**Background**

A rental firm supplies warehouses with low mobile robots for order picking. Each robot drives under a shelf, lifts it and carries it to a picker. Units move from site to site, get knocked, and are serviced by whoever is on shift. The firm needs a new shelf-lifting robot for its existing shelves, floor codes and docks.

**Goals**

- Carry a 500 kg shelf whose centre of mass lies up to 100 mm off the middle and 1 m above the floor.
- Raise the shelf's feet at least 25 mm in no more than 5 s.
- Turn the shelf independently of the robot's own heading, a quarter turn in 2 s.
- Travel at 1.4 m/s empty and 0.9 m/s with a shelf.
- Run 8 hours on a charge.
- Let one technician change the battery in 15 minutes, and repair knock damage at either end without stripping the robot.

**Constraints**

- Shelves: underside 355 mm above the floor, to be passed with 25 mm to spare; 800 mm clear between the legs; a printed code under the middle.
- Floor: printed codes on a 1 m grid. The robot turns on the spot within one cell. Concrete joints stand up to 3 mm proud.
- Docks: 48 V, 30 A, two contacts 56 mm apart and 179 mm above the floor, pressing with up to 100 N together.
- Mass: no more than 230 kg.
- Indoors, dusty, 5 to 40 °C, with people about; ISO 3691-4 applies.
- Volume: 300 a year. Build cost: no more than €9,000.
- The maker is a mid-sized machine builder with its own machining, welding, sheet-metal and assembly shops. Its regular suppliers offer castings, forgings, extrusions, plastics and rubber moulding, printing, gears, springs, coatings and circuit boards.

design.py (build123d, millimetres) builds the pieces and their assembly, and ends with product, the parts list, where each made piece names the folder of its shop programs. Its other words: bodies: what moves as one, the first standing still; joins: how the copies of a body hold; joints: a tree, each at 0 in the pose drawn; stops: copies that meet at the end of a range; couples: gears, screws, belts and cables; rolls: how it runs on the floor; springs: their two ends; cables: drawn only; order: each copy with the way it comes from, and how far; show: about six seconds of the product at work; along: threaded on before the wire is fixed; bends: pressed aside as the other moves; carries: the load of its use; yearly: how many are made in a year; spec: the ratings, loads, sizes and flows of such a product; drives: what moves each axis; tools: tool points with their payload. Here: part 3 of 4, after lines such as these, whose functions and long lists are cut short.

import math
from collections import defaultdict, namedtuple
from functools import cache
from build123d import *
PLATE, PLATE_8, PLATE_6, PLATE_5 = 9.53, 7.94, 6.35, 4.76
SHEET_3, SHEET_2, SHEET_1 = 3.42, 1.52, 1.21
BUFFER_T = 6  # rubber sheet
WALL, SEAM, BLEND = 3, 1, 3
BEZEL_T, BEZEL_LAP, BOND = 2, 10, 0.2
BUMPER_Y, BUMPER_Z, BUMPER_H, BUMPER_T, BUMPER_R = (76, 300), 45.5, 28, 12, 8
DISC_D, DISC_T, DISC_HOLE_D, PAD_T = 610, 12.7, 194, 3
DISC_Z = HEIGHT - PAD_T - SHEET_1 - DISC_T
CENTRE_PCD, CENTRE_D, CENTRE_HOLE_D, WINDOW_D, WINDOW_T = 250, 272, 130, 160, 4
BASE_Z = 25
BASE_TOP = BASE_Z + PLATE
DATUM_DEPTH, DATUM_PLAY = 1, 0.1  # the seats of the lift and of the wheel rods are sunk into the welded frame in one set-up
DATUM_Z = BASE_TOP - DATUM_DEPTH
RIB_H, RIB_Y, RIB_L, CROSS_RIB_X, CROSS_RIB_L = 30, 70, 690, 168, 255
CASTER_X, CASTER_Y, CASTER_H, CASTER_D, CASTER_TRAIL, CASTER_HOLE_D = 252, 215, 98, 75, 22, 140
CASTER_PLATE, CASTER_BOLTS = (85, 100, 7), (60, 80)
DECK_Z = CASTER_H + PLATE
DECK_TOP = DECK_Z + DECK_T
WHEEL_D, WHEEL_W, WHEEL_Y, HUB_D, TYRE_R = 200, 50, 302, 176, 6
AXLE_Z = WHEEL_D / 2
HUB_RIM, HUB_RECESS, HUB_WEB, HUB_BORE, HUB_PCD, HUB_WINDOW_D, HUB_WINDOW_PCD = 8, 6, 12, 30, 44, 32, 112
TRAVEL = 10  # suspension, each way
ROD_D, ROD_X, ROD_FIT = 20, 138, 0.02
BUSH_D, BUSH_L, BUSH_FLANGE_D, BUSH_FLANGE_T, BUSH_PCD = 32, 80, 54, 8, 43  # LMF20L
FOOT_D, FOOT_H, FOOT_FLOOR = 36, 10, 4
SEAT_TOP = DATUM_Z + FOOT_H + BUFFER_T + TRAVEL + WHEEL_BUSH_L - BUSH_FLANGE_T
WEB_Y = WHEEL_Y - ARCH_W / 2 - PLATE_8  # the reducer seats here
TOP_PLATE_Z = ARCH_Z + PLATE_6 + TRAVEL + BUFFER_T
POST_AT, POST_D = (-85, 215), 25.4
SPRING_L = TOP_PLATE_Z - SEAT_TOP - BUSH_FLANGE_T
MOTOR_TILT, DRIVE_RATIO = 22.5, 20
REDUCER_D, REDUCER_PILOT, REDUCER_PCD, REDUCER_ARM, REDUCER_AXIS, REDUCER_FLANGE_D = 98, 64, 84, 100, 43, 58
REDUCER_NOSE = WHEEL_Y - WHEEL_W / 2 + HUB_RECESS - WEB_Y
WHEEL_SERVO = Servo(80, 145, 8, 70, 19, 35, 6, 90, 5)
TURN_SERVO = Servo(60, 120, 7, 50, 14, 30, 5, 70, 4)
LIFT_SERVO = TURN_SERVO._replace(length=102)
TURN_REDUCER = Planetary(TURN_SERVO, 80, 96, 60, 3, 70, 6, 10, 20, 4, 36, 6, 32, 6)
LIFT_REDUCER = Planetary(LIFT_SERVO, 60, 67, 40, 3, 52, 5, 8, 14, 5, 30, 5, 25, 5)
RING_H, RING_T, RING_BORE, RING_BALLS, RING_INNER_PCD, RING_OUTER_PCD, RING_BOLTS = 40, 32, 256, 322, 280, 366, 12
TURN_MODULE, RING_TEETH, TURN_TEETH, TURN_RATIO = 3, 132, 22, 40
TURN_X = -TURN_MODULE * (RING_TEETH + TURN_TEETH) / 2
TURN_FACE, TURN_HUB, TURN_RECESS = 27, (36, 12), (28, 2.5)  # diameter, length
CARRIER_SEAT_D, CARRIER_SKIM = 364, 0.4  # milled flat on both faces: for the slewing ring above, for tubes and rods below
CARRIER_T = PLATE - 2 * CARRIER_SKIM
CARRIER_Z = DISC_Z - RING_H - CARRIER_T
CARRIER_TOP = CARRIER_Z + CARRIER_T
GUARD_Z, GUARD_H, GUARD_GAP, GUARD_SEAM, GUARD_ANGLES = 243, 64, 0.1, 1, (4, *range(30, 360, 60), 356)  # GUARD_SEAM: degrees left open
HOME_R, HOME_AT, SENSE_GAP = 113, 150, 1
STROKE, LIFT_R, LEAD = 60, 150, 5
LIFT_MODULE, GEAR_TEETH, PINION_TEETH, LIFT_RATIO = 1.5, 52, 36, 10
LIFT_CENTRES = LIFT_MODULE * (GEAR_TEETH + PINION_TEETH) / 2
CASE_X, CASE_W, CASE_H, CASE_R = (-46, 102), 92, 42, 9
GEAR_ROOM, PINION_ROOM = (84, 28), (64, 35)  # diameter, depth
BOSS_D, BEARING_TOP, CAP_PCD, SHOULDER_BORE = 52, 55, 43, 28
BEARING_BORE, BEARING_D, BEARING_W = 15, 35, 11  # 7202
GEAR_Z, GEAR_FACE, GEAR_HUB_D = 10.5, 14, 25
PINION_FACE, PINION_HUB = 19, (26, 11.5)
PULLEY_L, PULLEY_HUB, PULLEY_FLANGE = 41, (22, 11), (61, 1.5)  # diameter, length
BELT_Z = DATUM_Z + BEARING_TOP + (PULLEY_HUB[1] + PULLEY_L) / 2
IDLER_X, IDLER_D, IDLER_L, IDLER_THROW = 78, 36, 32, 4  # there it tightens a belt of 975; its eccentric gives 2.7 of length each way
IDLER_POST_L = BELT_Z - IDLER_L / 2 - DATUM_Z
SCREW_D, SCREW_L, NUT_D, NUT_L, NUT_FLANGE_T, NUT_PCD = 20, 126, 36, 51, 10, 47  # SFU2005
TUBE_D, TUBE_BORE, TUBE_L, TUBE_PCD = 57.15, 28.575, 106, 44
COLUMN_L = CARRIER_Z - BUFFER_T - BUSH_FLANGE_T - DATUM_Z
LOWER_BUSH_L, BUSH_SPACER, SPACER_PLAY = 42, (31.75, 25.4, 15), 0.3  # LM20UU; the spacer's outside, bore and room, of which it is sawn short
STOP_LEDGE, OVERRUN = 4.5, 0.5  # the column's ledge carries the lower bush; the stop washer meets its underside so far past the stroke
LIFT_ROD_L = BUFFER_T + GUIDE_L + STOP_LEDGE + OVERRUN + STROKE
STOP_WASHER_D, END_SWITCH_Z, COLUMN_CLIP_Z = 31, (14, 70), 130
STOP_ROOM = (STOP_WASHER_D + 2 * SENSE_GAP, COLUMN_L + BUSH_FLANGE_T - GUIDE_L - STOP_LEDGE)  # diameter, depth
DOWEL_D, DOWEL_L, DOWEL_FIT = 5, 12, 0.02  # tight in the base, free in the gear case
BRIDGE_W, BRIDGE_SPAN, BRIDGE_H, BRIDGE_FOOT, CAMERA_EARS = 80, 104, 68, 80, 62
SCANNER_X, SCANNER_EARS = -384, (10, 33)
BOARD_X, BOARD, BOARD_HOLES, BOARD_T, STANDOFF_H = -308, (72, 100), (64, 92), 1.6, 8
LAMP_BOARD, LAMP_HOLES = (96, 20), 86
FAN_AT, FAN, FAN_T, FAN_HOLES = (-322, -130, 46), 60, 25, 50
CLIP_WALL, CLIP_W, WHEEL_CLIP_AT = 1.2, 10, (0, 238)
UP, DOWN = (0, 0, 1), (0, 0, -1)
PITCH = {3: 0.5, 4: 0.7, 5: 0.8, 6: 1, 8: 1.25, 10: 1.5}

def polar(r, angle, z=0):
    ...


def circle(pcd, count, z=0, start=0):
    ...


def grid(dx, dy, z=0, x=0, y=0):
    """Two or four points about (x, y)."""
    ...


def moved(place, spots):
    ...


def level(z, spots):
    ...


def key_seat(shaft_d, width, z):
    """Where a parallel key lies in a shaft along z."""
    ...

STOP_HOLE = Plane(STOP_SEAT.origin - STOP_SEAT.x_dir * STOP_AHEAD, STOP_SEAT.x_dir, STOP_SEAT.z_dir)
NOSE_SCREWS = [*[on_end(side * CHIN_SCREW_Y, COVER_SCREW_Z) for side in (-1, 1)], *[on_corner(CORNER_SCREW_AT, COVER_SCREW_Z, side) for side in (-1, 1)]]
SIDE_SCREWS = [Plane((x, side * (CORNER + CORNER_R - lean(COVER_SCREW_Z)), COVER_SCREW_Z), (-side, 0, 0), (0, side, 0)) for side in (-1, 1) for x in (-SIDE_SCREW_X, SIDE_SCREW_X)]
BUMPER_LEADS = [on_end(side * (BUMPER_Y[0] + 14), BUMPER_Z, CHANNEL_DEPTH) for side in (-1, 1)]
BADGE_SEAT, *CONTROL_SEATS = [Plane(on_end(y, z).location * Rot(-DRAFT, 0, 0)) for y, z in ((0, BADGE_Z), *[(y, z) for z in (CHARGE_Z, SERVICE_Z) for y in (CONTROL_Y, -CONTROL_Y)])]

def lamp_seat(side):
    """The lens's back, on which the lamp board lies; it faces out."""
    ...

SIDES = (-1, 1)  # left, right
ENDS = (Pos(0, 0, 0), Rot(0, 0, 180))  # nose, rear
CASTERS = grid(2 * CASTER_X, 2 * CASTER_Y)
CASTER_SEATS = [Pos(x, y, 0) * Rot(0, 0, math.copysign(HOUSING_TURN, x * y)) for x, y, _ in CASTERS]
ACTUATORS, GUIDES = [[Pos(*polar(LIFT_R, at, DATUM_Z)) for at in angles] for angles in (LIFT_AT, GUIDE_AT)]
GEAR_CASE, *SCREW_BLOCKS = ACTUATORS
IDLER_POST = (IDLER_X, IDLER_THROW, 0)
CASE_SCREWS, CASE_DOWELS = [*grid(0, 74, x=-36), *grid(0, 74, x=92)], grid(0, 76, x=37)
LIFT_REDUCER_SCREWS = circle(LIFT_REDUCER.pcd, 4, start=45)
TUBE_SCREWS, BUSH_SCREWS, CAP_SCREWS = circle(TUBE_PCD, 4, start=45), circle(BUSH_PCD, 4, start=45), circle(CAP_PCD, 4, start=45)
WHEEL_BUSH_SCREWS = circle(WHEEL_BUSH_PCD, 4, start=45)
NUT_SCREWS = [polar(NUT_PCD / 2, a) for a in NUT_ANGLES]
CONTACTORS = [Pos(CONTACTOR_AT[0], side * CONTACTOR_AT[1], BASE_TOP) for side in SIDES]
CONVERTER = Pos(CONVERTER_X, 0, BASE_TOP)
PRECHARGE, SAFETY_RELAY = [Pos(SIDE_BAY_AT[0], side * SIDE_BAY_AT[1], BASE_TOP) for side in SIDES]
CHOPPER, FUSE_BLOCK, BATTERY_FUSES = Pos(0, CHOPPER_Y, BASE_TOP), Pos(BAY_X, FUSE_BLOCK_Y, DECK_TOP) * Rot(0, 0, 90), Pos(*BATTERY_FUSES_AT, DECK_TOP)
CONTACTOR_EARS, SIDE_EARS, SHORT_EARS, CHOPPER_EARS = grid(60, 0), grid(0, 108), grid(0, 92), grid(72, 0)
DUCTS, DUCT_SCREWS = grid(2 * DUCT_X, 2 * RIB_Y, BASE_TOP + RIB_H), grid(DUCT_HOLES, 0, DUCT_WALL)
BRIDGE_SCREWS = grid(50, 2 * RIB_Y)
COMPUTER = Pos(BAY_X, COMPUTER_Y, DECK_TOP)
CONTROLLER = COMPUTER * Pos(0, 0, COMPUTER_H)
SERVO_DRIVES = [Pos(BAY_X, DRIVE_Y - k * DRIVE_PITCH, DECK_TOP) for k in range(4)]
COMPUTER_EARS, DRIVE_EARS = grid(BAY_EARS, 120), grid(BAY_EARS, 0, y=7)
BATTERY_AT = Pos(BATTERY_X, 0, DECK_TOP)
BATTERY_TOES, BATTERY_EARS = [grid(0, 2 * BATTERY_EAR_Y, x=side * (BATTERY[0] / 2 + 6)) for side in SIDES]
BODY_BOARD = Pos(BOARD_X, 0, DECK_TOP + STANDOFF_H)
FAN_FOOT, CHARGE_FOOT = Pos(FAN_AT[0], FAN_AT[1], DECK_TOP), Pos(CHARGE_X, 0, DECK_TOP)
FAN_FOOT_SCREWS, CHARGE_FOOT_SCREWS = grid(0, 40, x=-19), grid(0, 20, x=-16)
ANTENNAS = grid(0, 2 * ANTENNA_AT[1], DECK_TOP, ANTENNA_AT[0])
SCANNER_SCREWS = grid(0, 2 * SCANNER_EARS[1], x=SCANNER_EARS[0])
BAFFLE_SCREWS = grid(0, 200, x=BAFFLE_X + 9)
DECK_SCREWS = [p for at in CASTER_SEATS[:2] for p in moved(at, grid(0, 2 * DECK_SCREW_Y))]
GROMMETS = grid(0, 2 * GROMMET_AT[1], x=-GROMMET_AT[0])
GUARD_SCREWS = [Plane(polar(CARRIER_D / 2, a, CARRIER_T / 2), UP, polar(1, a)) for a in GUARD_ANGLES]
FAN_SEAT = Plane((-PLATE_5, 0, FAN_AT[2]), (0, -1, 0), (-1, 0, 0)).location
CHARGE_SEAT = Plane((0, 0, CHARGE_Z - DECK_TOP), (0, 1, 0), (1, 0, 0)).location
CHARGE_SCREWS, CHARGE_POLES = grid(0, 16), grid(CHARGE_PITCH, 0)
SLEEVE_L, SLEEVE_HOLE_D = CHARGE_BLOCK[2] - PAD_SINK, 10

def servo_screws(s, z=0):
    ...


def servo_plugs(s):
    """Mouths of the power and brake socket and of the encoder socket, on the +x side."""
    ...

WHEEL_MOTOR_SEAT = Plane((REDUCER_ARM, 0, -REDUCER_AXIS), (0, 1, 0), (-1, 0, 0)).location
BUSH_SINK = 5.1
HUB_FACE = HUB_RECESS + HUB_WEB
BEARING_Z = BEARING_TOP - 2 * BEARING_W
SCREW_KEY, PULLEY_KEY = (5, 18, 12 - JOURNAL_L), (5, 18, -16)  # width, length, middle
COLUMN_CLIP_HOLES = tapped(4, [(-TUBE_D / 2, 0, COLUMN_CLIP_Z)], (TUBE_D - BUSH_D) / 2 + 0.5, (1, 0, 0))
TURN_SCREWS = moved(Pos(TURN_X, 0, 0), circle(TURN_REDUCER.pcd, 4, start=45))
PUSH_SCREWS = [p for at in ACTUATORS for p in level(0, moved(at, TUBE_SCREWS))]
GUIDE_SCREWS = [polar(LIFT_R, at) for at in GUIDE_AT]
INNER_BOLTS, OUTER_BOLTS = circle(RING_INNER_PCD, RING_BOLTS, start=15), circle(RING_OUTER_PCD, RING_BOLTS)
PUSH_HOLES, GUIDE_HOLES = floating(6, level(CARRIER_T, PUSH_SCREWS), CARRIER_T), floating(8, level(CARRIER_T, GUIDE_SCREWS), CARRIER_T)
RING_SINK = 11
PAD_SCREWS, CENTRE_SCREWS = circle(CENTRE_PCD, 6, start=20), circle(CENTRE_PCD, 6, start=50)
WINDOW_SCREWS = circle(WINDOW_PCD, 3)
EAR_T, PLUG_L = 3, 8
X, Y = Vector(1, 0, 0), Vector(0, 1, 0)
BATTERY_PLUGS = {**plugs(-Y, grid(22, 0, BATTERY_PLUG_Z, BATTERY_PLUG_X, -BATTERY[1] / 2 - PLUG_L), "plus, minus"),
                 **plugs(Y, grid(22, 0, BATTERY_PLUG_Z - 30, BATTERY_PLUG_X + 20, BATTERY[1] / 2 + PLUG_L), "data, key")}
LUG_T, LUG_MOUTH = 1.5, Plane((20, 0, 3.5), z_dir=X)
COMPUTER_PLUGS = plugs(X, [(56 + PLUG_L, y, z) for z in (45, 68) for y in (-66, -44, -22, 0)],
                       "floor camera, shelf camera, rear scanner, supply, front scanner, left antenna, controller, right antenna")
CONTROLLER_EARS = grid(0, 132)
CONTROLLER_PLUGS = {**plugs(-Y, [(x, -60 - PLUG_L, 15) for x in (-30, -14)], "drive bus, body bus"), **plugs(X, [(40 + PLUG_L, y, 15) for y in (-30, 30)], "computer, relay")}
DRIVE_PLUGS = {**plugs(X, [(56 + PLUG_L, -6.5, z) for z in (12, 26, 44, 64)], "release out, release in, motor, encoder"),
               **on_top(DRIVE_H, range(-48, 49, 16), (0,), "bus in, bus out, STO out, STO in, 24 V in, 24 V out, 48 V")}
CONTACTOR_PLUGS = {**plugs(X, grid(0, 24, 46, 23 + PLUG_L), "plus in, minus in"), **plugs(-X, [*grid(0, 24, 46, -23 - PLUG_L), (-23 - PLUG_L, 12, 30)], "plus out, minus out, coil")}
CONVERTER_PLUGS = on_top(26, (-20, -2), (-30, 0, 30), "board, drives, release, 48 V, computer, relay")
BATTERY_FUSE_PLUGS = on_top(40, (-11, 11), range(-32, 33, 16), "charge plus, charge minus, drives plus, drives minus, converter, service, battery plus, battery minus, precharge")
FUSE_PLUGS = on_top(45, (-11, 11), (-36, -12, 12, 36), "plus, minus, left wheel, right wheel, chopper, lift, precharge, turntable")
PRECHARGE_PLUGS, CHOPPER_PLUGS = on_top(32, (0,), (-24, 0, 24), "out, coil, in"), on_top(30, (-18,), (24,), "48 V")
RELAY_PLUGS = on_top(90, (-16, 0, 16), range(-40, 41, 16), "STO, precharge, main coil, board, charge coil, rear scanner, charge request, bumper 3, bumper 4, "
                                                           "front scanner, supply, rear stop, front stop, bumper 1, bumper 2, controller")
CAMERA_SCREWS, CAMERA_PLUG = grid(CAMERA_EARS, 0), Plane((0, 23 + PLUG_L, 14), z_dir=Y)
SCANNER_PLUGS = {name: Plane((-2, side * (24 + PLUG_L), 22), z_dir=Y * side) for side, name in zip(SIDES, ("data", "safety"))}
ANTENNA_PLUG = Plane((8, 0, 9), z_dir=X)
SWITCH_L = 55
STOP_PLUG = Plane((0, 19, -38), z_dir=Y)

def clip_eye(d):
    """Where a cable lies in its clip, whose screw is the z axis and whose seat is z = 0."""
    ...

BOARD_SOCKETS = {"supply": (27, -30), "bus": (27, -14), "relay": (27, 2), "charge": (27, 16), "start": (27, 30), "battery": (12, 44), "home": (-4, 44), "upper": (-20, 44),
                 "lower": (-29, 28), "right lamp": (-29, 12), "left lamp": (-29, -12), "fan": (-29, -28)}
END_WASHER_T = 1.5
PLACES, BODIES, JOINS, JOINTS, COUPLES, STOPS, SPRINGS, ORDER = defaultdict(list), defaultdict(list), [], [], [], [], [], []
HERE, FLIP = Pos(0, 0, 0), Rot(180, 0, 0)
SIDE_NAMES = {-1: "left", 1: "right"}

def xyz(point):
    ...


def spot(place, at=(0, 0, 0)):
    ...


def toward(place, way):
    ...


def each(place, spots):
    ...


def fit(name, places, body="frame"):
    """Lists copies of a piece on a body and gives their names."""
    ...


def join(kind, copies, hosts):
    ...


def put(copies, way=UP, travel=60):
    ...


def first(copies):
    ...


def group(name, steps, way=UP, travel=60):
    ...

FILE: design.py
def screws(name, place, spots, head=UP, body="frame"):
    """The step that drives screws whose heads bear at these spots."""
    copies = fit(name, [place * Plane(tuple(at), z_dir=tuple(head)).location for at in spots], body)
    return put(copies, toward(place, head), float(name.split("x")[-1]) + 2)


def hinge(name, on, place, axis=UP, **more):
    JOINTS.append({"name": name, "type": "hinge", "on": on, "moves": name, "at": spot(place), "axis": toward(place, axis), **more})


def slide(name, on, place, limits, **more):
    JOINTS.append({"name": name, "type": "slide", "on": on, "moves": name, "at": spot(place), "axis": toward(place, UP), "range": list(limits), **more})


def couple(follows, drive, ratio, between, **more):
    COUPLES.append({"follows": follows, "drive": drive, "ratio": ratio, "between": between, **more})


def servo(name, s, seat, on, rotor, screw):
    """Steps that put a motor on its reducer."""
    hinge(rotor, on, seat)
    motor = fit(f"{name} motor stator", seat, on) + fit(f"{name} motor rotor", seat, rotor)
    return [put(motor, toward(seat, DOWN), s.reach + 5), screws(screw, seat, servo_screws(s, -s.flange), DOWN, on)]


def geared_motor(name, p, seat, turn, phase, on, shaft, rotor, ratio, motor_screw):
    """Steps that build motor, planetary reducer and key on the bench; turn sets the plugs, phase the pinion's teeth."""
    motor_seat = seat * Pos(0, 0, -p.length) * Rot(0, 0, turn)
    hinge(shaft, on, seat)
    case, sun, output = fit(f"{name} reducer case", seat, on), fit(f"{name} reducer input", motor_seat, rotor), fit(f"{name} reducer output", seat * Rot(0, 0, phase), shaft)
    couple(rotor, shaft, ratio, sun + output, unit=True)
    key = seat * Rot(0, 0, phase) * key_seat(p.shaft, p.key, p.shoulder + p.reach / 2).location
    return [first(case + sun + output), *servo(name, p.servo, motor_seat, on, rotor, motor_screw), put(fit(f"Key {p.key}x{p.key_l}", key, shaft), toward(key, UP), 8)]


def pinion_on(name, p, seat, length, shaft, screw):
    """Steps that put the pinion hub first on a reducer's shaft and clamp it to the shoulder with an end washer, 0.5 clear of the shaft's end."""
    out, face = toward(seat, UP), p.shoulder + p.reach + 0.5
    return [put(fit(name, seat * Pos(0, 0, p.shoulder + length) * FLIP, shaft), out, p.reach + 12), put(fit(f"End washer M{p.screw}", seat * Pos(0, 0, face), shaft), out, 12),
            screws(screw, seat, [(0, 0, face + END_WASHER_T)], UP, shaft)]


def clips(seat, sizes, screw):
    """Steps that stack cable clips, back to back, under one screw; and the mouths at which cables enter them along the seat's y."""
    places = [seat * Pos(0, 0, 2 * CLIP_WALL * k) * Rot(0, 0, 180 * k) for k in range(len(sizes))]
    steps = [put(fit(f"Cable clip {d}", at), toward(seat, UP), 8) for d, at in zip(sizes, places)]
    eyes = [Plane((at * clip_eye(d).location).position, z_dir=-Plane(seat).y_dir).offset(CLIP_W / 2) for d, at in zip(sizes, places)]
    return [*steps, screws(screw, seat, [(0, 0, 2 * CLIP_WALL * len(sizes))])], eyes


# ---------------------------------------------------------------- frame and casters
def on_edge(at, along):
    """Where a plate stands upright, centred on a point, with its x along the way given."""
    normal = Vector(along).cross(Vector(UP))
    return Plane(Vector(at) - normal * PLATE / 2, along, normal).location


def turned_round(planes):
    return [Plane(end * p.location) for end in ENDS for p in planes]


COVER_SCREWS = turned_round(NOSE_SCREWS) + SIDE_SCREWS
# Every machine screw goes in with medium threadlocker, but for those that carry current or bear on plastic.
HOUSINGS = [at * Pos(0, 0, BASE_TOP) * Rot(0, 0, 90) for at in CASTER_SEATS]
BASE = fit("Base plate", Pos(0, 0, BASE_Z))
ORDER += [  # MIG fillet welds
    first(BASE),
    put(join("weld", fit("Long rib", [on_edge((0, side * RIB_Y, BASE_TOP), X) for side in SIDES]), BASE)),
    put(join("weld", fit("Cross rib", [on_edge((x, side * (RIB_Y + PLATE / 2), BASE_TOP), Y * side) for side in SIDES for x in (-CROSS_RIB_X, CROSS_RIB_X)]), BASE)),
    put(join("weld", fit("Cover lug", [on_edge(p.offset(-WALL - 0.2).origin, p.z_dir) for p in COVER_SCREWS]), BASE)),
    put(join("weld", fit("Caster housing", HOUSINGS), BASE))]

for k, (x, y, _) in enumerate(CASTERS, 1):
    top, axle = Pos(x, y, CASTER_H), Plane((x + CASTER_TRAIL, y, CASTER_D / 2), X, Y).location
    hinge(f"caster {k} swivel", "frame", top)
    hinge(f"caster {k}", f"caster {k} swivel", axle)
    ORDER += [put(fit("Caster plate", top) + fit("Caster fork", top, f"caster {k} swivel") + fit("Caster wheels", axle, f"caster {k}"), DOWN, 90),
              screws("Cap screw M8x16", top, grid(*CASTER_BOLTS, -CASTER_PLATE[2]), DOWN)]

# ---------------------------------------------------------------- lift
slide("lift", "frame", Pos(0, 0, CARRIER_Z), (0, STROKE))
LIFT_SEAT, LIFT_PHASE, LIFT_MOTOR_TURN = GEAR_CASE * Pos(LIFT_CENTRES, 0, CASE_H) * FLIP, 180 / PINION_TEETH, 90
LIFT_MOTOR = LIFT_SEAT * Pos(0, 0, -LIFT_REDUCER.length) * Rot(0, 0, LIFT_MOTOR_TURN)


def spindle_in(housing, at, screw):
    """Steps that put bearings, cap and a ball screw with its push tube and pulley into a housing."""
    cap, shoulder, nut_seat = [at * Pos(0, 0, z) for z in (BEARING_TOP, BEARING_TOP + PULLEY_L, CARRIER_Z - TUBE_L - DATUM_Z)]
    key = shoulder * key_seat(BEARING_BORE, PULLEY_KEY[0], PULLEY_KEY[2]).location
    hinge(screw, "frame", shoulder)
    return [first(fit(housing, at)), put(fit("Screw bearing outer", at * Pos(0, 0, BEARING_Z)) + fit("Screw bearing inner", at * Pos(0, 0, BEARING_Z), screw), UP, 25),
            put(fit("Bearing cap", cap), UP, 10), screws("Cap screw M4x12", cap, level(PLATE_5, CAP_SCREWS)),
            *group(screw, [first(fit("Ball screw", shoulder, screw) + fit("Ball nut", nut_seat, "lift")), put(fit("Push tube", nut_seat * Pos(0, 0, TUBE_L) * FLIP, "lift"), UP, TUBE_L),
                           screws("Cap screw M6x20", nut_seat, level(-NUT_FLANGE_T, NUT_SCREWS), DOWN, "lift"),
                           put(fit("Key 5x18", key, screw), X, 8), put(fit("Screw pulley", cap, screw), DOWN, 100)], UP, 100)]


def lock_nut_on(at, screw):
    return put(fit("Lock nut", at * Pos(0, 0, GEAR_Z) * FLIP, screw), DOWN, 15)


GEAR_KEY = GEAR_CASE * key_seat(BEARING_BORE, SCREW_KEY[0], BEARING_TOP + PULLEY_L + SCREW_KEY[2]).location
couple("lift screw 1", "lift", -360 / LEAD, ["Ball screw-1", "Ball nut-1"], unit=True)
couple("lift pinion", "lift screw 1", GEAR_TEETH / PINION_TEETH, ["Lift pinion-1", "Lift gear-1"])

ORDER += [
    put(join("press", fit("Dowel", each(GEAR_CASE, level(DATUM_DEPTH - DOWEL_L / 2, CASE_DOWELS))), BASE), UP, 12),
    *group("actuator 1", [
        *spindle_in("Gear case", GEAR_CASE, "lift screw 1"), {"put": fit("Key 5x18", GEAR_KEY, "lift screw 1"), "path": [[3.5, 0, 0], [0, 0, -40]]},
        put(fit("Lift gear", GEAR_CASE * Pos(0, 0, GEAR_Z), "lift screw 1"), DOWN, 40), lock_nut_on(GEAR_CASE, "lift screw 1"),
        *group("lift motor", geared_motor("Lift", LIFT_REDUCER, LIFT_SEAT, LIFT_MOTOR_TURN, LIFT_PHASE, "frame", "lift pinion", "lift rotor", LIFT_RATIO, "Cap screw M4x16"), UP, 40),
        screws("Button screw M5x12", LIFT_SEAT, level(CASE_H - PINION_ROOM[1], LIFT_REDUCER_SCREWS)),
        *pinion_on("Lift pinion", LIFT_REDUCER, LIFT_SEAT * Rot(0, 0, LIFT_PHASE), PINION_FACE + PINION_HUB[1], "lift pinion", "Button screw M5x12")], UP, 250),
    screws("Cap screw M6x50", GEAR_CASE, level(CASE_H, CASE_SCREWS))]
for k, at in enumerate(SCREW_BLOCKS, 2):
    screw = f"lift screw {k}"
    COUPLES.append({"follows": screw, "drive": "lift screw 1", "between": [f"Screw pulley-{k}", "Screw pulley-1"], "belt": "Lift belt-1"})
    ORDER += [*group(f"actuator {k}", [*spindle_in("Screw block", at, screw), put(fit("Screw spacer", at * Pos(0, 0, GEAR_Z), screw), DOWN, 40), lock_nut_on(at, screw)], UP, 250),
              screws("Sunk screw M6x20", at, level(BASE_Z - DATUM_Z, TUBE_SCREWS), DOWN)]

IDLER = Pos(IDLER_X, 0, DATUM_Z + IDLER_POST_L)
hinge("idler", "frame", IDLER)
COUPLES.append({"follows": "idler", "drive": "lift screw 1", "between": ["Idler roller-1", "Screw pulley-1"], "belt": "Lift belt-1", "crossed": True})
ORDER += [
    put(fit("Cable duct", each(HERE, DUCTS))), *[screws("Button screw M4x10", at, DUCT_SCREWS) for at in each(HERE, DUCTS)],
    put(fit("Idler post", each(HERE, level(DATUM_Z, [IDLER_POST])))), screws("Sunk screw M8x20", HERE, level(BASE_Z, [IDLER_POST]), DOWN),
    # the three tubes are run up to a gauge before the belt goes on; one tooth is 0.14 of height
    {"put": fit("Lift belt", Pos(0, 0, BELT_Z)), "in_place": "wound"},
    {"put": fit("Idler core", IDLER) + fit("Idler roller", IDLER, "idler"), "path": [[10, 0, 0], [0, 0, 60]]}, screws("Cap screw M8x45", IDLER, [(0, IDLER_THROW, IDLER_L)])]

for k, at in enumerate(GUIDES, 1):
    top, foot = at * Pos(0, 0, COLUMN_L), at * Pos(0, 0, CARRIER_Z - LIFT_ROD_L - DATUM_Z)
    ledge = at * Pos(0, 0, STOP_ROOM[1] + STOP_LEDGE)
    washer_, bush, column = fit("Stop washer", foot * Pos(0, 0, -PLATE), "lift"), fit("Ball bush", top), fit("Guide column", at)
    buffer = join("glue", fit("Buffer", top * Pos(0, 0, BUSH_FLANGE_T)), bush)
    ORDER += [
        *group(f"guide {k}", [first(fit("Lift rod", foot, "lift")), put(washer_, DOWN), screws("Button screw M8x20", foot, [(0, 0, -PLATE)], DOWN, "lift"),
                              *group(f"column {k}", [
                                  first(column), put(fit("Lower ball bush", ledge), UP, 160), put(fit("Bush spacer", ledge * Pos(0, 0, LOWER_BUSH_L)), UP, 120), put(bush, UP, 100),
                                  screws("Cap screw M5x12", top, level(BUSH_FLANGE_T - BUSH_SINK, BUSH_SCREWS))], UP, 230)]),
        screws("Sunk screw M6x20", at, level(BASE_Z - DATUM_Z, TUBE_SCREWS), DOWN), put(buffer, UP, 15)]
STOPS += [{"joint": "lift", "at": 0, "between": ["Lift carrier-1", *buffer]}, {"joint": "lift", "at": STROKE, "between": washer_ + column}]
SWITCH_R = STOP_WASHER_D / 2 + SENSE_GAP
END_SWITCHES = [GUIDES[1] * Plane((-SWITCH_R, 0, z), z_dir=X).location for z in END_SWITCH_Z]
ORDER += [put(fit("Inductive switch", END_SWITCHES), -X, 15), put(fit("Switch nut", [at * Pos(0, 0, SWITCH_R - TUBE_D / 2) * FLIP for at in END_SWITCHES]), -X, 44)]

# ---------------------------------------------------------------- cameras and power on the base
BRIDGE_AT = Pos(0, 0, BASE_TOP + RIB_H) * Rot(0, 0, 90)
CAMERAS = [BRIDGE_AT * Pos(0, 0, BRIDGE_H) * FLIP, BRIDGE_AT * Pos(0, 0, BRIDGE_H + PLATE_5) * Rot(0, 0, -90)]  # floor, shelf


def unit_on(name, places, ears, screw, travel=30):
    """Steps that set bought units down and screw their feet."""
    return [put(fit(name, places), toward(places[0], UP), travel), *[screws(screw, at, level(EAR_T, ears)) for at in places]]


TURN_CLIP_STEPS, TURN_CLIPS = clips(GUIDES[2] * Plane(COLUMN_CLIP_HOLES[0].at, UP, -X).location, (6, 4), "Button screw M4x12")
ORDER += [
    put(join("glue", fit("Floor window", Pos(0, 0, BASE_TOP)), BASE)), *TURN_CLIP_STEPS,
    *group("cameras", [first(fit("Camera bridge", BRIDGE_AT)), *[step for at in CAMERAS for step in unit_on("Code camera", [at], CAMERA_SCREWS, "Cap screw M4x8")]]),
    screws("Cap screw M4x12", HERE, level(BASE_TOP + RIB_H + PLATE_5, BRIDGE_SCREWS)),
    *unit_on("Contactor", CONTACTORS, CONTACTOR_EARS, "Cap screw M4x12"), *unit_on("Converter", [CONVERTER], SIDE_EARS, "Cap screw M4x12"),
    *unit_on("Precharge relay", [PRECHARGE], SHORT_EARS, "Cap screw M4x12"), *unit_on("Brake chopper", [CHOPPER], CHOPPER_EARS, "Cap screw M4x12"),
    *unit_on("Safety relay", [SAFETY_RELAY], SIDE_EARS, "Cap screw M4x12")]

# ---------------------------------------------------------------- decks
SCANNERS = [end * Pos(SCANNER_X, 0, DECK_TOP) for end in ENDS]
for end, name in zip(ENDS, ("Front deck", "Rear deck")):
    ORDER += [
        *group(name.lower(), [first(fit(name, end * Pos(0, 0, DECK_Z))), put(fit("Scan baffle", end), DOWN),
                              screws("Button screw M4x6", end, level(DECK_Z - SHEET_2, BAFFLE_SCREWS), DOWN)], UP, 200),
        screws("Sunk screw M5x12", end, level(DECK_TOP, DECK_SCREWS))]
ORDER += [put(fit("Grommet", each(ENDS[1], level(DECK_Z, GROMMETS))), UP, 12)]

# ---------------------------------------------------------------- drive units
WHEEL_MOTORS, WHEEL_CLIPS = [], []
for side, name in SIDE_NAMES.items():
    unit, wheel, rotor, rods = f"{name} suspension", f"{name} wheel", f"{name} rotor", grid(2 * ROD_X, 0, y=side * WHEEL_Y)
    seat = Plane((0, side * WEB_Y, AXLE_Z), X.rotate(Axis.Y, -MOTOR_TILT), Y * side).location
    motor_seat, hub_seat = seat * WHEEL_MOTOR_SEAT * Rot(0, 0, 90 + 90 * side), seat * Pos(0, 0, REDUCER_NOSE - HUB_RECESS)
    WHEEL_MOTORS.append(motor_seat)
    slide(unit, "frame", Pos(0, side * WHEEL_Y, SEAT_TOP), (-TRAVEL, TRAVEL))
    hinge(wheel, unit, Pos(0, side * WHEEL_Y, AXLE_Z), (0, -1, 0))
    web, arch = fit("Carrier web", Plane((0, side * WEB_Y, 0), X * -side, Y * side).location, unit), fit("Carrier arch", Pos(0, side * WHEEL_Y, 0), unit)
    case, bevel, output = fit("Wheel reducer case", seat, unit), fit("Wheel reducer input", motor_seat, rotor), fit("Wheel reducer output", seat, wheel)
    couple(rotor, wheel, DRIVE_RATIO, bevel + output, unit=True)
    hub, bushes = fit("Wheel hub", hub_seat, wheel), fit("Wheel ball bush", each(HERE, level(SEAT_TOP, rods)), unit)
    feet = fit("Rod foot", each(HERE, level(DATUM_Z, rods)))
    buffers = join("glue", fit("Buffer", each(HERE, level(DATUM_Z + FOOT_H, rods))), feet)
    top_plate = fit("Top plate", Pos(0, 0, TOP_PLATE_Z) if side > 0 else Pos(0, 0, TOP_PLATE_Z + PLATE) * FLIP)
    bump = join("glue", fit("Buffer", Pos(0, side * WHEEL_Y, TOP_PLATE_Z - BUFFER_T)), top_plate)
    springs = fit("Wheel spring", each(HERE, level(TOP_PLATE_Z - SPRING_L, rods)))
    clip_steps, eyes = clips(Plane((WHEEL_CLIP_AT[0], side * WHEEL_CLIP_AT[1], TOP_PLATE_Z), Y, DOWN).location, (4, 8), "Button screw M4x12")
    WHEEL_CLIPS.append(eyes)
    post = [(POST_AT[0], side * POST_AT[1], 0)]
    SPRINGS += [{"copy": s, "from": [unit, [x, y, TOP_PLATE_Z - SPRING_L]], "to": ["frame", [x, y, TOP_PLATE_Z]]} for s, (x, y, _) in zip(springs, rods)]
    STOPS += [{"joint": unit, "at": -TRAVEL, "between": [bushes[0], buffers[0]]}, {"joint": unit, "at": TRAVEL, "between": arch + bump}]
    ORDER += [
        put(feet), put(fit("Wheel rod", each(HERE, level(DATUM_Z + FOOT_FLOOR, rods)))), screws("Sunk screw M8x25", HERE, level(BASE_Z, rods), DOWN), put(buffers, UP, 200),
        put(fit("Inner post", each(HERE, level(BASE_TOP, post)))), screws("Sunk screw M8x20", HERE, level(BASE_Z, post), DOWN),
        *group(f"{name} drive unit", [
            first(web), put(join("weld", arch, web), Y * side),
            put(case + bevel + output, Y * -side), screws("Sunk screw M6x16", seat, circle(REDUCER_PCD, 8, PLATE_8), UP, unit),
            *servo("Wheel", WHEEL_SERVO, motor_seat, unit, rotor, "Cap screw M5x16"),
            *group(wheel, [first(hub), put(join("overmould", fit("Tyre", hub_seat, wheel), hub), Y * side)], Y * side),
            screws("Cap screw M6x20", hub_seat, circle(HUB_PCD, 8, HUB_FACE), UP, wheel)], UP, 250),
        put(bushes, UP, 190),  # the rods set the bushes' pitch before they are screwed down
        screws("Cap screw M5x10", HERE, [p for at in PLACES["Wheel ball bush"][-2:] for p in moved(at, level(BUSH_FLANGE_T - BUSH_SINK, WHEEL_BUSH_SCREWS))], UP, unit),
        put(springs, UP, 100), *group(f"{name} top plate", [first(top_plate), put(bump, DOWN), *clip_steps]), screws("Button screw M8x20", HERE, level(TOP_PLATE_Z + PLATE, rods + post))]

# ---------------------------------------------------------------- on the decks
FAN_PLACE, CHARGE_PLACE = FAN_FOOT * FAN_SEAT, CHARGE_FOOT * CHARGE_SEAT
CHARGE_LUGS = [CHARGE_PLACE * Pos(*at) * Rot(0, 0, 90 - 90 * side) * FLIP for at, side in zip(CHARGE_POLES, SIDES)]
HOME_CLIP_STEPS, HOME_CLIPS = clips(CONTROLLER * Pos(*CONTROLLER_EARS[0][:2], EAR_T) * Rot(0, 0, -115), (4,), "Button screw M4x10")
ORDER += [
    *unit_on("Computer", [COMPUTER], COMPUTER_EARS, "Cap screw M4x8"), *unit_on("Motion controller", [CONTROLLER], CONTROLLER_EARS[1:], "Cap screw M4x8"), *HOME_CLIP_STEPS,
    *unit_on("Servo drive", SERVO_DRIVES, DRIVE_EARS, "Cap screw M4x8"), *unit_on("Fuse block", [FUSE_BLOCK], SIDE_EARS, "Cap screw M4x8"),
    put(fit("Fan bracket", FAN_FOOT)), screws("Button screw M4x10", FAN_FOOT, level(PLATE_5, FAN_FOOT_SCREWS)),
    put(fit("Fan", FAN_PLACE), -X), screws("Cap screw M4x30", FAN_PLACE, grid(FAN_HOLES, FAN_HOLES, FAN_T)),
    put(fit("Standoff", each(BODY_BOARD, grid(*BOARD_HOLES, -STANDOFF_H))), UP, 10), put(fit("Body board", BODY_BOARD)),
    screws("Button screw M3x6", BODY_BOARD, grid(*BOARD_HOLES, BOARD_T)), put(fit("Antenna", each(HERE, ANTENNAS)), UP, 10),
    *unit_on("Scanner", SCANNERS[:1], SCANNER_SCREWS, "Cap screw M4x8", 40), *unit_on("Battery fuse block", [BATTERY_FUSES], SHORT_EARS, "Cap screw M4x8"),
    put(fit("Shoulder screw", each(BATTERY_AT, BATTERY_TOES)), UP, 12)]
# A battery change undoes the rear panel and these steps; shell, disc and lift stay on.
BATTERY_STEPS = [
    put(fit("Battery pack", BATTERY_AT), X, 250), screws("Cap screw M6x10", BATTERY_AT, level(EAR_T, BATTERY_EARS)), *unit_on("Scanner", SCANNERS[1:], SCANNER_SCREWS, "Cap screw M4x8", 40),
    *group("charge contacts", [
        first(fit("Charge block", CHARGE_PLACE)), put(fit("Charge pad", each(CHARGE_PLACE, level(SLEEVE_L, CHARGE_POLES))), X),
        put(fit("Charge sleeve", each(CHARGE_PLACE, CHARGE_POLES)), -X), put(fit("Cable lug", CHARGE_LUGS), -X), screws("Cap screw M5x50", CHARGE_PLACE, level(-LUG_T, CHARGE_POLES), DOWN),
        put(fit("Charge bracket", CHARGE_FOOT), -X), screws("Cap screw M5x16", CHARGE_PLACE, level(-PLATE_5, CHARGE_SCREWS), DOWN)]),
    screws("Cap screw M5x10", CHARGE_FOOT, level(PLATE_5, CHARGE_FOOT_SCREWS))]

# ---------------------------------------------------------------- carrier and turntable drive
CARRIER, TURN_SEAT, RING = Pos(0, 0, CARRIER_Z), Pos(TURN_X, 0, CARRIER_Z - CARRIER_SKIM), Pos(0, 0, CARRIER_TOP)
TURN_MOTOR_TURN = -90
TURN_MOTOR = TURN_SEAT * Pos(0, 0, -TURN_REDUCER.length) * Rot(0, 0, TURN_MOTOR_TURN)
HOME_SWITCH = Pos(*polar(HOME_R, HOME_AT, DISC_Z - SHEET_3 - SENSE_GAP))
GUARD_STEPS = [put(fit("Gear guard", Pos(0, 0, GUARD_Z), "lift")), *[screws("Button screw M4x10", CARRIER * p.location, [(0, 0, SHEET_2 + GUARD_GAP)], UP, "lift") for p in GUARD_SCREWS]]
hinge("turntable", "lift", RING)
couple("turn pinion", "turntable", -RING_TEETH / TURN_TEETH, ["Turn pinion-1", "Slewing ring outer-1"])
ORDER += [
    *group("carrier", [
        first(fit("Lift carrier", CARRIER, "lift")),
        *group("turn motor", geared_motor("Turn", TURN_REDUCER, TURN_SEAT, TURN_MOTOR_TURN, 0, "lift", "turn pinion", "turn rotor", TURN_RATIO, "Cap screw M4x16"), DOWN),
        screws("Sunk screw M6x16", CARRIER, level(CARRIER_T + CARRIER_SKIM, TURN_SCREWS), UP, "lift"),
        *pinion_on("Turn pinion", TURN_REDUCER, TURN_SEAT, TURN_FACE + TURN_HUB[1], "turn pinion", "Button screw M6x16"),
        put(fit("Inductive switch", HOME_SWITCH, "lift"), UP, 25), put(fit("Switch nut", Pos(*polar(HOME_R, HOME_AT, CARRIER_TOP)), "lift"), UP, 40),
        *GUARD_STEPS], UP, 250),
    # tightened at this step: rods and tubes stand square on the milled seats, and the wide holes take up their places
    screws("Button screw M6x16", RING, level(-PUSH_HOLES[-1].depth, PUSH_SCREWS), UP, "lift"), screws("Button screw M8x16", RING, level(-GUIDE_HOLES[-1].depth, GUIDE_SCREWS), UP, "lift"),
    # the ring shifts in its clearance holes to set the pinion's backlash
    put(fit("Slewing ring inner", RING, "lift") + fit("Slewing ring outer", RING, "turntable")),
    screws("Cap screw M8x30", RING, level(RING_T - RING_SINK, INNER_BOLTS), UP, "lift"), *BATTERY_STEPS]

# ---------------------------------------------------------------- covers
STOP_BUTTONS = [end * STOP_HOLE.location for end in ENDS]
LAMP_BOARDS = [lamp_seat(side).location * Pos(0, 0, -BOARD_T) for side in SIDES]
CONTROLS = {name: ENDS[1] * seat.offset(0.1).location for name, seat in zip(("Start button", "Power switch", "Service socket", "Brake release"), CONTROL_SEATS)}


def trimmings(k, panel):
    """Steps that put bumpers and stop button on the nose or the rear panel."""
    beds, at, head = [ENDS[k] * Pos(0, 0, BUMPER_Z) * turn for turn in (HERE, FLIP)], STOP_BUTTONS[k], ("front stop", "rear stop")[k]
    slide(head, "frame", at, (-5, 0))
    button = fit("Stop button body", at) + fit("Stop button head", at, head)
    return [put(join("glue", fit("Ribbon switch", beds), panel), toward(ENDS[k], (-1, 0, 0))), put(join("glue", fit("Bumper strip", beds), panel), toward(ENDS[k], (-1, 0, 0))),
            put(join("glue", fit("Stop legend", ENDS[k]), panel), toward(at, UP)), put(button, toward(at, UP), 25),
            put(fit("Stop button nut", at * Pos(0, 0, -WALL)), toward(at, DOWN), 20), put(fit("Stop button contacts", at), toward(at, DOWN), 20)]


def in_panel(name, at):
    return [put(fit(name, at), toward(at, UP), 35), put(fit(f"{name} nut", at * Pos(0, 0, -WALL - 0.25)), toward(at, DOWN), 35)]


SHELL, NOSE, REAR, BEZEL = fit("Shell", HERE), fit("Nose", HERE), fit("Rear panel", ENDS[1]), fit("Lamp bezel", HERE)
LAMP_STEPS = []
for side, board in zip(SIDES, LAMP_BOARDS):
    seat = lamp_seat(side).location
    lens = join("glue", fit(f"{SIDE_NAMES[side].title()} lamp lens", seat), BEZEL)
    LAMP_STEPS += [put(lens, X), put(fit("Lamp board", board), toward(seat, DOWN), 15), screws("Tapping screw 2.9x9.5", board, grid(LAMP_HOLES, 0), DOWN)]
ORDER += [  # nose and rear panel go on last, and each comes off by its four screws: fuses, drives and computer lie behind the one, battery and its fuses behind the other
    *group("shell", [first(SHELL), put(join("glue", BEZEL, SHELL), X), *LAMP_STEPS, put(join("glue", fit("Visor", HERE), BEZEL), -X),
                     put(join("glue", fit("Roof seal", HERE), SHELL), UP, 12)], UP, 300),
    *group("nose", [first(NOSE), put(join("glue", fit("Badge", BADGE_SEAT.offset(BOND).location), NOSE), -X), *trimmings(0, NOSE)], -X, 250),
    *group("rear panel", [first(REAR), *[step for name, at in CONTROLS.items() for step in in_panel(name, at)], *trimmings(1, REAR)], X, 250),
    *[screws("Cover screw M4x12", p.location, [(0, 0, 0.08)]) for p in COVER_SCREWS]]

# ---------------------------------------------------------------- disc
DISC_AT = Pos(0, 0, DISC_Z)
DISC, CENTRE = fit("Disc", DISC_AT, "turntable"), fit("Centre ring", DISC_AT * Pos(0, 0, -SHEET_3), "turntable")
PAD_AT = DISC_AT * Pos(0, 0, DISC_T + SHEET_1)
PAD_SHEET = fit("Pad sheet", DISC_AT * Pos(0, 0, DISC_T), "turntable")
ORDER += [
    *group("disc", [first(DISC), put(CENTRE, DOWN), screws("Sunk screw M4x10", DISC_AT, level(-SHEET_3, CENTRE_SCREWS), DOWN, "turntable"),
                    put(fit("Camera window", DISC_AT, "turntable")), screws("Button screw M3x8", DISC_AT, level(WINDOW_T, WINDOW_SCREWS), UP, "turntable")]),
    screws("Sunk screw M8x25", DISC_AT, level(DISC_T, OUTER_BOLTS), UP, "turntable"),
    *group("pad", [first(PAD_SHEET), put(join("glue", fit("Disc pad", PAD_AT, "turntable"), PAD_SHEET))]), screws("Button screw M5x10", PAD_AT, PAD_SCREWS, UP, "turntable")]


# ================================================================ harness
# The fixed runs pass the lift in the four ducts and keep 10 clear of all that moves, over its whole travel.
# They are laced into looms and tied to ribs, decks and columns; only the clips of the moving loops are drawn
CABLES, BEND = [], 3.5  # corners are bent at so many diameters


def mouth_of(place, plane):
    return Plane(place * plane.location)


def mouths(place, sockets):
    return {name: mouth_of(place, plane) for name, plane in sockets.items()}


def tail(place, length, x=0):
    return Plane(place * Pos(x, 0, -length) * FLIP)


def cable(d, colour, start, end, *way, loop=None):
    """way: the lead out of the first plug, the corners, the lead into the last.

    With a loop (body, plug, lead) end is a clip, and the cable hangs free from there to a plug that moves.
    """
    corners = [start.origin, start.offset(way[0]).origin, *[Vector(c) for c in way[1:-1]], end.offset(way[-1]).origin, end.origin]
    points = [("frame", start.origin, start.z_dir)]
    for a, b, c in zip(corners, corners[1:], corners[2:]):
        u, v = (b - a).normalized(), (c - b).normalized()
        reach = BEND * d * math.tan(math.radians(u.get_angle(v) / 2))
        points += [("frame", b - u * reach, u), ("frame", b + v * reach, v)] if reach > 0.5 else []
    points.append(("frame", end.origin, -end.z_dir))
    if loop:
        body, plug, lead = loop
        points += [("frame", end.offset(-CLIP_W).origin, -end.z_dir), *[(body, plug.offset(out).origin, -plug.z_dir) for out in (lead, 0)]]
    CABLES.append({"d": d, "finish": f"{colour} rubber", "through": [[body, xyz(at), xyz(heading)] for body, at, heading in points]})


PAD_MINUS, PAD_PLUS = [mouth_of(at, LUG_MOUTH) for at in CHARGE_LUGS]
MAIN, CHARGER = [mouths(at, CONTACTOR_PLUGS) for at in CONTACTORS]
PACK, FEEDS, FUSES = mouths(BATTERY_AT, BATTERY_PLUGS), mouths(BATTERY_FUSES, BATTERY_FUSE_PLUGS), mouths(FUSE_BLOCK, FUSE_PLUGS)
TURN_DRIVE, LIFT_DRIVE, RIGHT_DRIVE, LEFT_DRIVE = DRIVES = [mouths(at, DRIVE_PLUGS) for at in SERVO_DRIVES]
RELAY, DC_DC = mouths(SAFETY_RELAY, RELAY_PLUGS), mouths(CONVERTER, CONVERTER_PLUGS)
SOFT_START, DUMP = mouths(PRECHARGE, PRECHARGE_PLUGS), mouths(CHOPPER, CHOPPER_PLUGS)
PC, MOTION = mouths(COMPUTER, COMPUTER_PLUGS), mouths(CONTROLLER, CONTROLLER_PLUGS)
LEFT, RIGHT, LIFT, TURN = [[mouth_of(at, p) for p in servo_plugs(s)] for at, s in zip((*WHEEL_MOTORS, LIFT_MOTOR, TURN_MOTOR), (WHEEL_SERVO, WHEEL_SERVO, LIFT_SERVO, TURN_SERVO))]
FRONT_SCAN, REAR_SCAN = [mouths(at, SCANNER_PLUGS) for at in SCANNERS]
EYES, STOP_LEADS = [mouth_of(at, CAMERA_PLUG) for at in CAMERAS], [mouth_of(at, STOP_PLUG) for at in STOP_BUTTONS]
AERIALS = [mouth_of(at, ANTENNA_PLUG) for at in each(HERE, ANTENNAS)]
LOWER, UPPER, HOME = [tail(at, SWITCH_L) for at in (*END_SWITCHES, HOME_SWITCH)]
RIBBONS, LAMPS = [tail(p.location, 0) for p in turned_round(BUMPER_LEADS)], [tail(at, 0) for at in LAMP_BOARDS]
START, POWER, SERVICE = tail(CONTROLS["Start button"], 30), tail(CONTROLS["Power switch"], 30), tail(CONTROLS["Service socket"], 24)
RELEASE_IN, RELEASE_OUT = [tail(CONTROLS["Brake release"], 34, x) for x in (-4, 4)]
FAN_LEAD = Plane(FAN_PLACE * Pos(-FAN / 2, 0, FAN_T / 2) * Rot(0, -90, 0))
SOCKET = {name: Plane(BODY_BOARD * Pos(x, y, BOARD_T + 1)) for name, (x, y) in BOARD_SOCKETS.items()}

cable(8, "red", PACK["plus"], FEEDS["battery plus"], 19, 9)  # battery plus
cable(8, "black", PACK["minus"], FEEDS["battery minus"], 18, 11)  # battery minus
cable(8, "red", FEEDS["drives plus"], MAIN["plus in"], 32, (322, -246, 190), (337, -196, 91), 35)  # 80 A fuse to the main contactor
cable(8, "black", FEEDS["drives minus"], MAIN["minus in"], 30, (318, -198, 191), (324, -215, 99), (353, -78, 98), 32)  # its return
cable(8, "red", MAIN["plus out"], FUSES["plus"], 9, (211, -52, 63), (148, -82, 87), (-170, -82, 87), (-164, -127, 113), (-180, -168, 194), 32)  # switched plus to the fuse block
cable(8, "black", MAIN["minus out"], FUSES["minus"], 10, (183, -57, 65), (148, -72, 87), (-165, -72, 87), (-166, -78, 126), (-179, -87, 154), (-179, -156, 196), 30)  # switched minus to its bus
cable(5, "red", PAD_PLUS, CHARGER["plus in"], 8, (352, 125, 121), (347, 200, 130), (323, 199, 97), (352, 60, 102), 30)  # plus pad to the charge contactor
cable(5, "black", PAD_MINUS, CHARGER["minus in"], 8, (367, -129, 119), (344, -203, 127), (340, -211, 94), (357, -130, 73), 31)  # minus pad
cable(5, "red", CHARGER["plus out"], FEEDS["charge plus"], 8, (163, -42, 106), (166, -178, 124), (248, -194, 126), (264, -242, 179), 23)  # from beyond its contacts to the 40 A fuse
cable(5, "black", CHARGER["minus out"], FEEDS["charge minus"], 21, (241, 19, 101), (344, -68, 90), (358, -83, 90), (338, -192, 100), (312, -206, 134), (303, -245, 181), 19)  # its return
cable(6, "black", SERVICE, FEEDS["service"], 25, (339, -177, 114), (306, -205, 182), 27)  # service socket, two cores
cable(5, "black", FEEDS["converter"], DC_DC["48 V"], 19, (257, -206, 181), (256, -197, 121), (162, -186, 121), (164, -82, 104), 33)  # unswitched 48 V to the converter, two cores
cable(4, "black", FEEDS["precharge"], SOFT_START["in"], 17, (246, -187, 176), (246, -187, 120), (164, -183, 117), (161, -85, 73), (-152, -85, 73), (-154, -120, 80), 19)  # battery to the precharge relay, two cores
cable(4, "black", SOFT_START["out"], FUSES["precharge"], 9, (-213, -229, 155), (-262, -219, 181), 19)  # precharge to the drives' bus, two cores
cable(8, "black", FUSES["left wheel"], LEFT_DRIVE["48 V"], 7, (-236, -198, 228), 29)  # 48 V to the left wheel drive, two cores
cable(8, "black", FUSES["right wheel"], RIGHT_DRIVE["48 V"], 9, (-236, -167, 225), 33)  # 48 V to the right wheel drive, two cores

cable(5, "black", FUSES["lift"], LIFT_DRIVE["48 V"], 12, (-222, -158, 209), 23)  # 48 V to the lift drive, two cores
cable(6, "black", FUSES["turntable"], TURN_DRIVE["48 V"], 30, 27)  # 48 V to the turntable drive, two cores
cable(5, "black", FUSES["chopper"], DUMP["48 V"], 23, (-219, -188, 180), (-147, -166, 95), (-58, -161, 92), 19)  # brake chopper, two cores
cable(6, "orange", TURN_DRIVE["motor"], TURN_CLIPS[0], 23, (-162, -150, 160), 28, loop=("lift", TURN[0], 12))  # turntable motor and brake
cable(4, "green", TURN_DRIVE["encoder"], TURN_CLIPS[1], 9, (-125, -149, 175), 18, loop=("lift", TURN[1], 12))  # turntable encoder
cable(5, "orange", LIFT_DRIVE["motor"], LIFT[0], 6, (-126, -120, 181), 56)  # lift motor and brake
cable(4, "green", LIFT_DRIVE["encoder"], LIFT[1], 6, 10)  # lift encoder
cable(8, "orange", RIGHT_DRIVE["motor"], WHEEL_CLIPS[1][1], 9, (-154, -135, 147), (-50, -79, 144), (-43, 83, 152), (-40, 186, 223), 22, loop=("right suspension", RIGHT[0], 59))  # right wheel motor and brake
cable(4, "green", RIGHT_DRIVE["encoder"], WHEEL_CLIPS[1][0], 40, (-98, -108, 191), (-51, -12, 203), (-43, 141, 226), 39, loop=("right suspension", RIGHT[1], 59))  # right wheel encoder
cable(8, "orange", LEFT_DRIVE["motor"], WHEEL_CLIPS[0][1], 14, 66, loop=("left suspension", LEFT[0], 59))  # left wheel motor and brake
cable(4, "green", LEFT_DRIVE["encoder"], WHEEL_CLIPS[0][0], 6, (-101, -192, 226), 5, loop=("left suspension", LEFT[1], 59))  # left wheel encoder
cable(5, "black", DC_DC["computer"], PC["supply"], 19, (147, 63, 89), (-165, 63, 89), 19)  # 24 V to the computer
cable(4, "black", DC_DC["relay"], RELAY["supply"], 36, (143, 74, 89), (-154, 74, 89), (-144, 158, 140), 19)  # 24 V to the safety relay
cable(5, "black", DC_DC["board"], SOCKET["supply"], 19, (144, -62, 88), (-149, -62, 88), (-167, -58, 117), (-268, -57, 144), 19)  # 24 V to the body board
cable(5, "black", DC_DC["drives"], TURN_DRIVE["24 V in"], 22, (147, -63, 79), (-154, -63, 79), (-197, -72, 217), 19)  # 24 V to the drives' logic and brakes
cable(3, "black", DC_DC["release"], RELEASE_IN, 32, (328, 158, 104), (329, 194, 101), (340, 194, 121), (346, 131, 121), 14)  # 24 V to the brake release
cable(3, "black", RELEASE_OUT, RIGHT_DRIVE["release in"], 15, (343, 200, 121), (331, 187, 92), (329, 77, 100), (292, 17, 102), (202, -64, 67), (157, -76, 71), (141, -77, 78), (-148, -77, 78), (-150, -91, 85), 9)  # brake release to the right wheel
cable(3, "black", RIGHT_DRIVE["release out"], LEFT_DRIVE["release in"], 12, 12)  # and on to the left
cable(5, "blue", PC["controller"], MOTION["computer"], 25, (-167, 114, 224), 5)  # controller's supply and network
cable(4, "violet", MOTION["drive bus"], TURN_DRIVE["bus in"], 4, 16)  # drive bus
cable(4, "yellow", RELAY["STO"], TURN_DRIVE["STO in"], 16, (-164, 138, 148), (-166, 127, 103), (-237, 52, 102), (-276, 28, 130), (-276, -52, 130), (-273, -60, 214), 15)  # safe torque off, two channels
cable(4, "yellow", RELAY["controller"], MOTION["relay"], 12, (-186, 222, 157), 16)  # stop request; direction and speed
cable(4, "yellow", MAIN["coil"], RELAY["main coil"], 8, (207, 29, 72), (150, 64, 78), (-156, 64, 78), (-149, 95, 71), (-103, 135, 149), 15)  # main contactor's coil and mirror contact
cable(4, "yellow", CHARGER["coil"], RELAY["charge coil"], 48, (146, 70, 78), (-149, 70, 78), (-166, 115, 113), (-145, 158, 147), 18)  # charge contactor's coil and mirror contact
cable(3, "yellow", SOFT_START["coil"], RELAY["precharge"], 15, (-167, -128, 71), (-182, 38, 85), (-157, 127, 120), (-143, 147, 144), 13)  # precharge relay's coil
cable(4, "yellow", STOP_LEADS[0], RELAY["front stop"], 18, (-276, -239, 190), (-316, -153, 139), (-316, -57, 119), (-268, 34, 117), (-238, 60, 102), (-167, 161, 101), (-153, 197, 146), 18)  # front stop button
cable(4, "yellow", STOP_LEADS[1], RELAY["rear stop"], 15, (259, 239, 192), (248, 220, 118), (173, 178, 125), (152, 85, 89), (-156, 85, 89), (-139, 158, 136), (-130, 168, 142), 19)  # rear stop button
cable(3, "yellow", RIBBONS[0], RELAY["bumper 1"], 6, (-329, -58, 105), (-171, 166, 101), (-151, 212, 143), 14)  # bumper
cable(3, "yellow", RIBBONS[1], RELAY["bumper 2"], 4, (-182, 124, 37), (-156, 194, 136), 15)  # bumper
cable(3, "yellow", RIBBONS[2], RELAY["bumper 3"], 67, (140, 85, 73), (-149, 85, 73), (-153, 162, 142), (-135, 177, 150), 8)  # bumper
cable(3, "yellow", RIBBONS[3], RELAY["bumper 4"], 6, (324, -8, 37), (268, 5, 64), (156, 80, 73), (-153, 80, 73), (-148, 97, 88), (-124, 154, 132), (-123, 176, 145), 12)  # bumper
cable(4, "yellow", FRONT_SCAN["safety"], RELAY["front scanner"], 9, (-363, 60, 120), (-187, 59, 170), (-147, 196, 149), 10)  # front scanner's field outputs and field choice
cable(4, "yellow", REAR_SCAN["safety"], RELAY["rear scanner"], 6, (382, -60, 121), (344, -183, 119), (167, -179, 119), (165, -79, 75), (142, -70, 78), (-155, -70, 78), (-157, -49, 78), (-121, -11, 81), (-121, 7, 82), (-141, 44, 90), (-134, 115, 105), (-132, 157, 147), 17)  # rear scanner's field outputs and field choice
cable(4, "blue", FRONT_SCAN["data"], PC["front scanner"], 15, (-369, -48, 119), (-247, 59, 119), (-171, 60, 163), 19)  # front scanner's supply and data
cable(4, "blue", REAR_SCAN["data"], PC["rear scanner"], 7, (376, 62, 117), (337, 181, 117), (180, 181, 127), (167, 135, 115), (160, 69, 81), (141, 69, 88), (-153, 69, 88), 13)  # rear scanner's supply and data
cable(4, "blue", EYES[0], PC["floor camera"], 16, (46, 23, 141), (-121, 41, 144), 6)  # floor camera
cable(4, "blue", EYES[1], PC["shelf camera"], 11, (-32, 56, 140), 100)  # shelf camera
cable(3, "black", AERIALS[0], PC["left antenna"], 16, (-167, -161, 108), (-186, 29, 82), 14)  # antenna
cable(3, "black", AERIALS[1], PC["right antenna"], 21, (-161, 175, 135), 10)  # antenna
cable(4, "violet", MOTION["body bus"], SOCKET["bus"], 16, (-267, 55, 140), 16)  # body bus
cable(4, "grey", RELAY["board"], SOCKET["relay"], 16, (-187, 141, 147), (-188, 56, 145), (-280, 52, 133), 19)  # relay's state and reset
cable(3, "grey", RELAY["charge request"], SOCKET["charge"], 14, (-154, 177, 144), (-164, 116, 103), (-230, 51, 102), (-268, 38, 134), 14)  # charge request
cable(3, "grey", START, SOCKET["start"], 13, (349, -121, 123), (341, -200, 123), (343, -200, 99), (344, -169, 103), (340, -160, 105), (172, 39, 104), (143, 61, 83), (-141, 61, 83), (-215, 49, 109), (-259, 47, 135), 13)  # start button
cable(4, "grey", PACK["data"], SOCKET["battery"], 19, (274, 191, 121), (170, 178, 120), (151, 84, 82), (-160, 84, 82), (-197, 50, 108), (-277, 59, 140), 19)  # battery data
cable(4, "grey", SOCKET["home"], HOME_CLIPS[0], 5, (-289, 61, 203), 10, loop=("lift", HOME, 46))  # home switch
cable(3, "grey", UPPER, SOCKET["upper"], 11.5, (-231, 52, 105), (-253, 54, 126), (-289, 58, 137), 12)  # upper lift switch
cable(3, "grey", LOWER, SOCKET["lower"], 7, (-177, 71, 99), (-201, 55, 103), (-297, 41, 136), 13)  # lower lift switch
cable(4, "grey", LAMPS[0], SOCKET["left lamp"], 7, (-306, -71, 156), 12)  # left lamp
cable(4, "grey", LAMPS[1], SOCKET["right lamp"], 39, (-310, 51, 142), 15)  # right lamp
cable(3, "grey", FAN_LEAD, SOCKET["fan"], 4, 9)  # fan
cable(4, "grey", POWER, PACK["key"], 18, (340, 200, 178), 16)  # power switch to the pack's on/off input
for drive, next_drive in zip(DRIVES, DRIVES[1:]):  # bus, safe torque off and 24 V loop from drive to drive
    for name, colour in (("bus", "violet"), ("STO", "yellow"), ("24 V", "black")):
        cable(4, colour, drive[f"{name} out"], next_drive[f"{name} in"], 15, 15)


# ================================================================ pieces
def made(material, finish, *names):
    return {name: {"folder": name.lower().replace(" ", "_"), "material": material, "finish": finish} for name in names}


def thread(d, pitch, z0, z1, male=True):
    return {"male": male, "d": d, "pitch": pitch, "from": [0, 0, z0], "to": [0, 0, z1]}


def threads(holes):
    return [{"male": False, "d": h.d, "pitch": PITCH[h.d], "from": xyz(h.at), "to": xyz(Vector(h.at) + Vector(h.along) * h.depth)} for h in holes]


def bought(sold_as, material, **parts):
    """The parts of one unit: name=(finish, grams) or (finish, grams, threads)."""
    return {name.replace("_", " "): {"bought": sold_as, "material": material, "finish": finish, "grams": grams, **({"threads": more[0]} if more else {})}
            for name, (finish, grams, *more) in parts.items()}


STEEL, ALUMINIUM, SHEET_ALUMINIUM = "mild steel S235", "aluminium 6061-T6", "aluminium 5052-H32"
GEAR_STEEL, SHAFTING = "alloy steel 42CrMo4", "hardened shaft steel"
STANDARDS = {"Cap": "ISO4762", "Button": "ISO7380", "Sunk": "ISO10642", "Tapping": "TAPPING"}
PIECES = {
    **made("ABS", "white plastic", "Shell"), **made("ABS", "black plastic", "Nose", "Rear panel"), **made("PC", "clear", "Visor"), **made("ABS", "silver paint", "Lamp bezel"),
    **made("PETG", "#5f8cff plastic", "Left lamp lens", "Right lamp lens"), **made("rubber", "black rubber", "Bumper strip", "Buffer"), **made("rubber", "#45433f rubber", "Disc pad"),
    **made("rubber NR", "#cfcdb8 rubber", "Tyre"), **made("acrylic", "clear", "Camera window", "Floor window"), **made("acetal (POM)", "black plastic", "Charge block"),
    **made("copper", "nickel", "Charge pad"), **made("copper", "copper", "Charge sleeve"),
    **made(STEEL, "black paint", "Base plate", "Long rib", "Cross rib", "Cover lug", "Caster housing", "Carrier web", "Carrier arch", "Scan baffle", "Gear guard", "Pad sheet"),
    **made(STEEL, "zinc steel", "Top plate", "Inner post", "Idler post", "Screw spacer", "Rod foot", "Bearing cap", "Stop washer", "Lift carrier", "Camera bridge", "Fan bracket", "Charge bracket", "Disc"),
    **made(STEEL, "dark grey paint", "Centre ring"), **made(SHEET_ALUMINIUM, "black paint", "Front deck", "Rear deck"),
    **made(ALUMINIUM, "aluminium", "Wheel hub", "Gear case", "Screw block", "Push tube", "Guide column", "Bush spacer", "Badge"), **made(SHAFTING, "bright steel", "Wheel rod", "Lift rod"),
    **made(GEAR_STEEL, "blackened steel", "Lift gear", "Lift pinion", "Turn pinion"),
    **made("spring steel", "blue paint", "Wheel spring"), **made("FR4", "green plastic", "Body board", "Lamp board"),
    **bought("twin-wheel swivel castor 75 x 62 polyurethane, top plate 100 x 85, 420 kg", "steel", Caster_plate=("zinc steel", 620),
             Caster_fork=("zinc steel", 480), Caster_wheels=("dark grey plastic", 620)),
    **bought("servo motor 48 V 750 W 3000 rpm 2.4 N m, flange 80, with 24 V brake that slips at 0.8 to 1.2 N m and 17-bit multi-turn encoder", "aluminium", Wheel_motor_stator=("black paint", 2700), Wheel_motor_rotor=("bright steel", 700)),
    **bought("servo motor 48 V 400 W 3000 rpm 1.27 N m, flange 60, with 24 V brake and 17-bit multi-turn encoder", "aluminium", Turn_motor_stator=("black paint", 1400), Turn_motor_rotor=("bright steel", 300)),
    **bought("servo motor 48 V 200 W 3000 rpm 0.64 N m, flange 60, with 24 V brake and 17-bit multi-turn encoder", "aluminium", Lift_motor_stator=("black paint", 1050), Lift_motor_rotor=("bright steel", 220)),
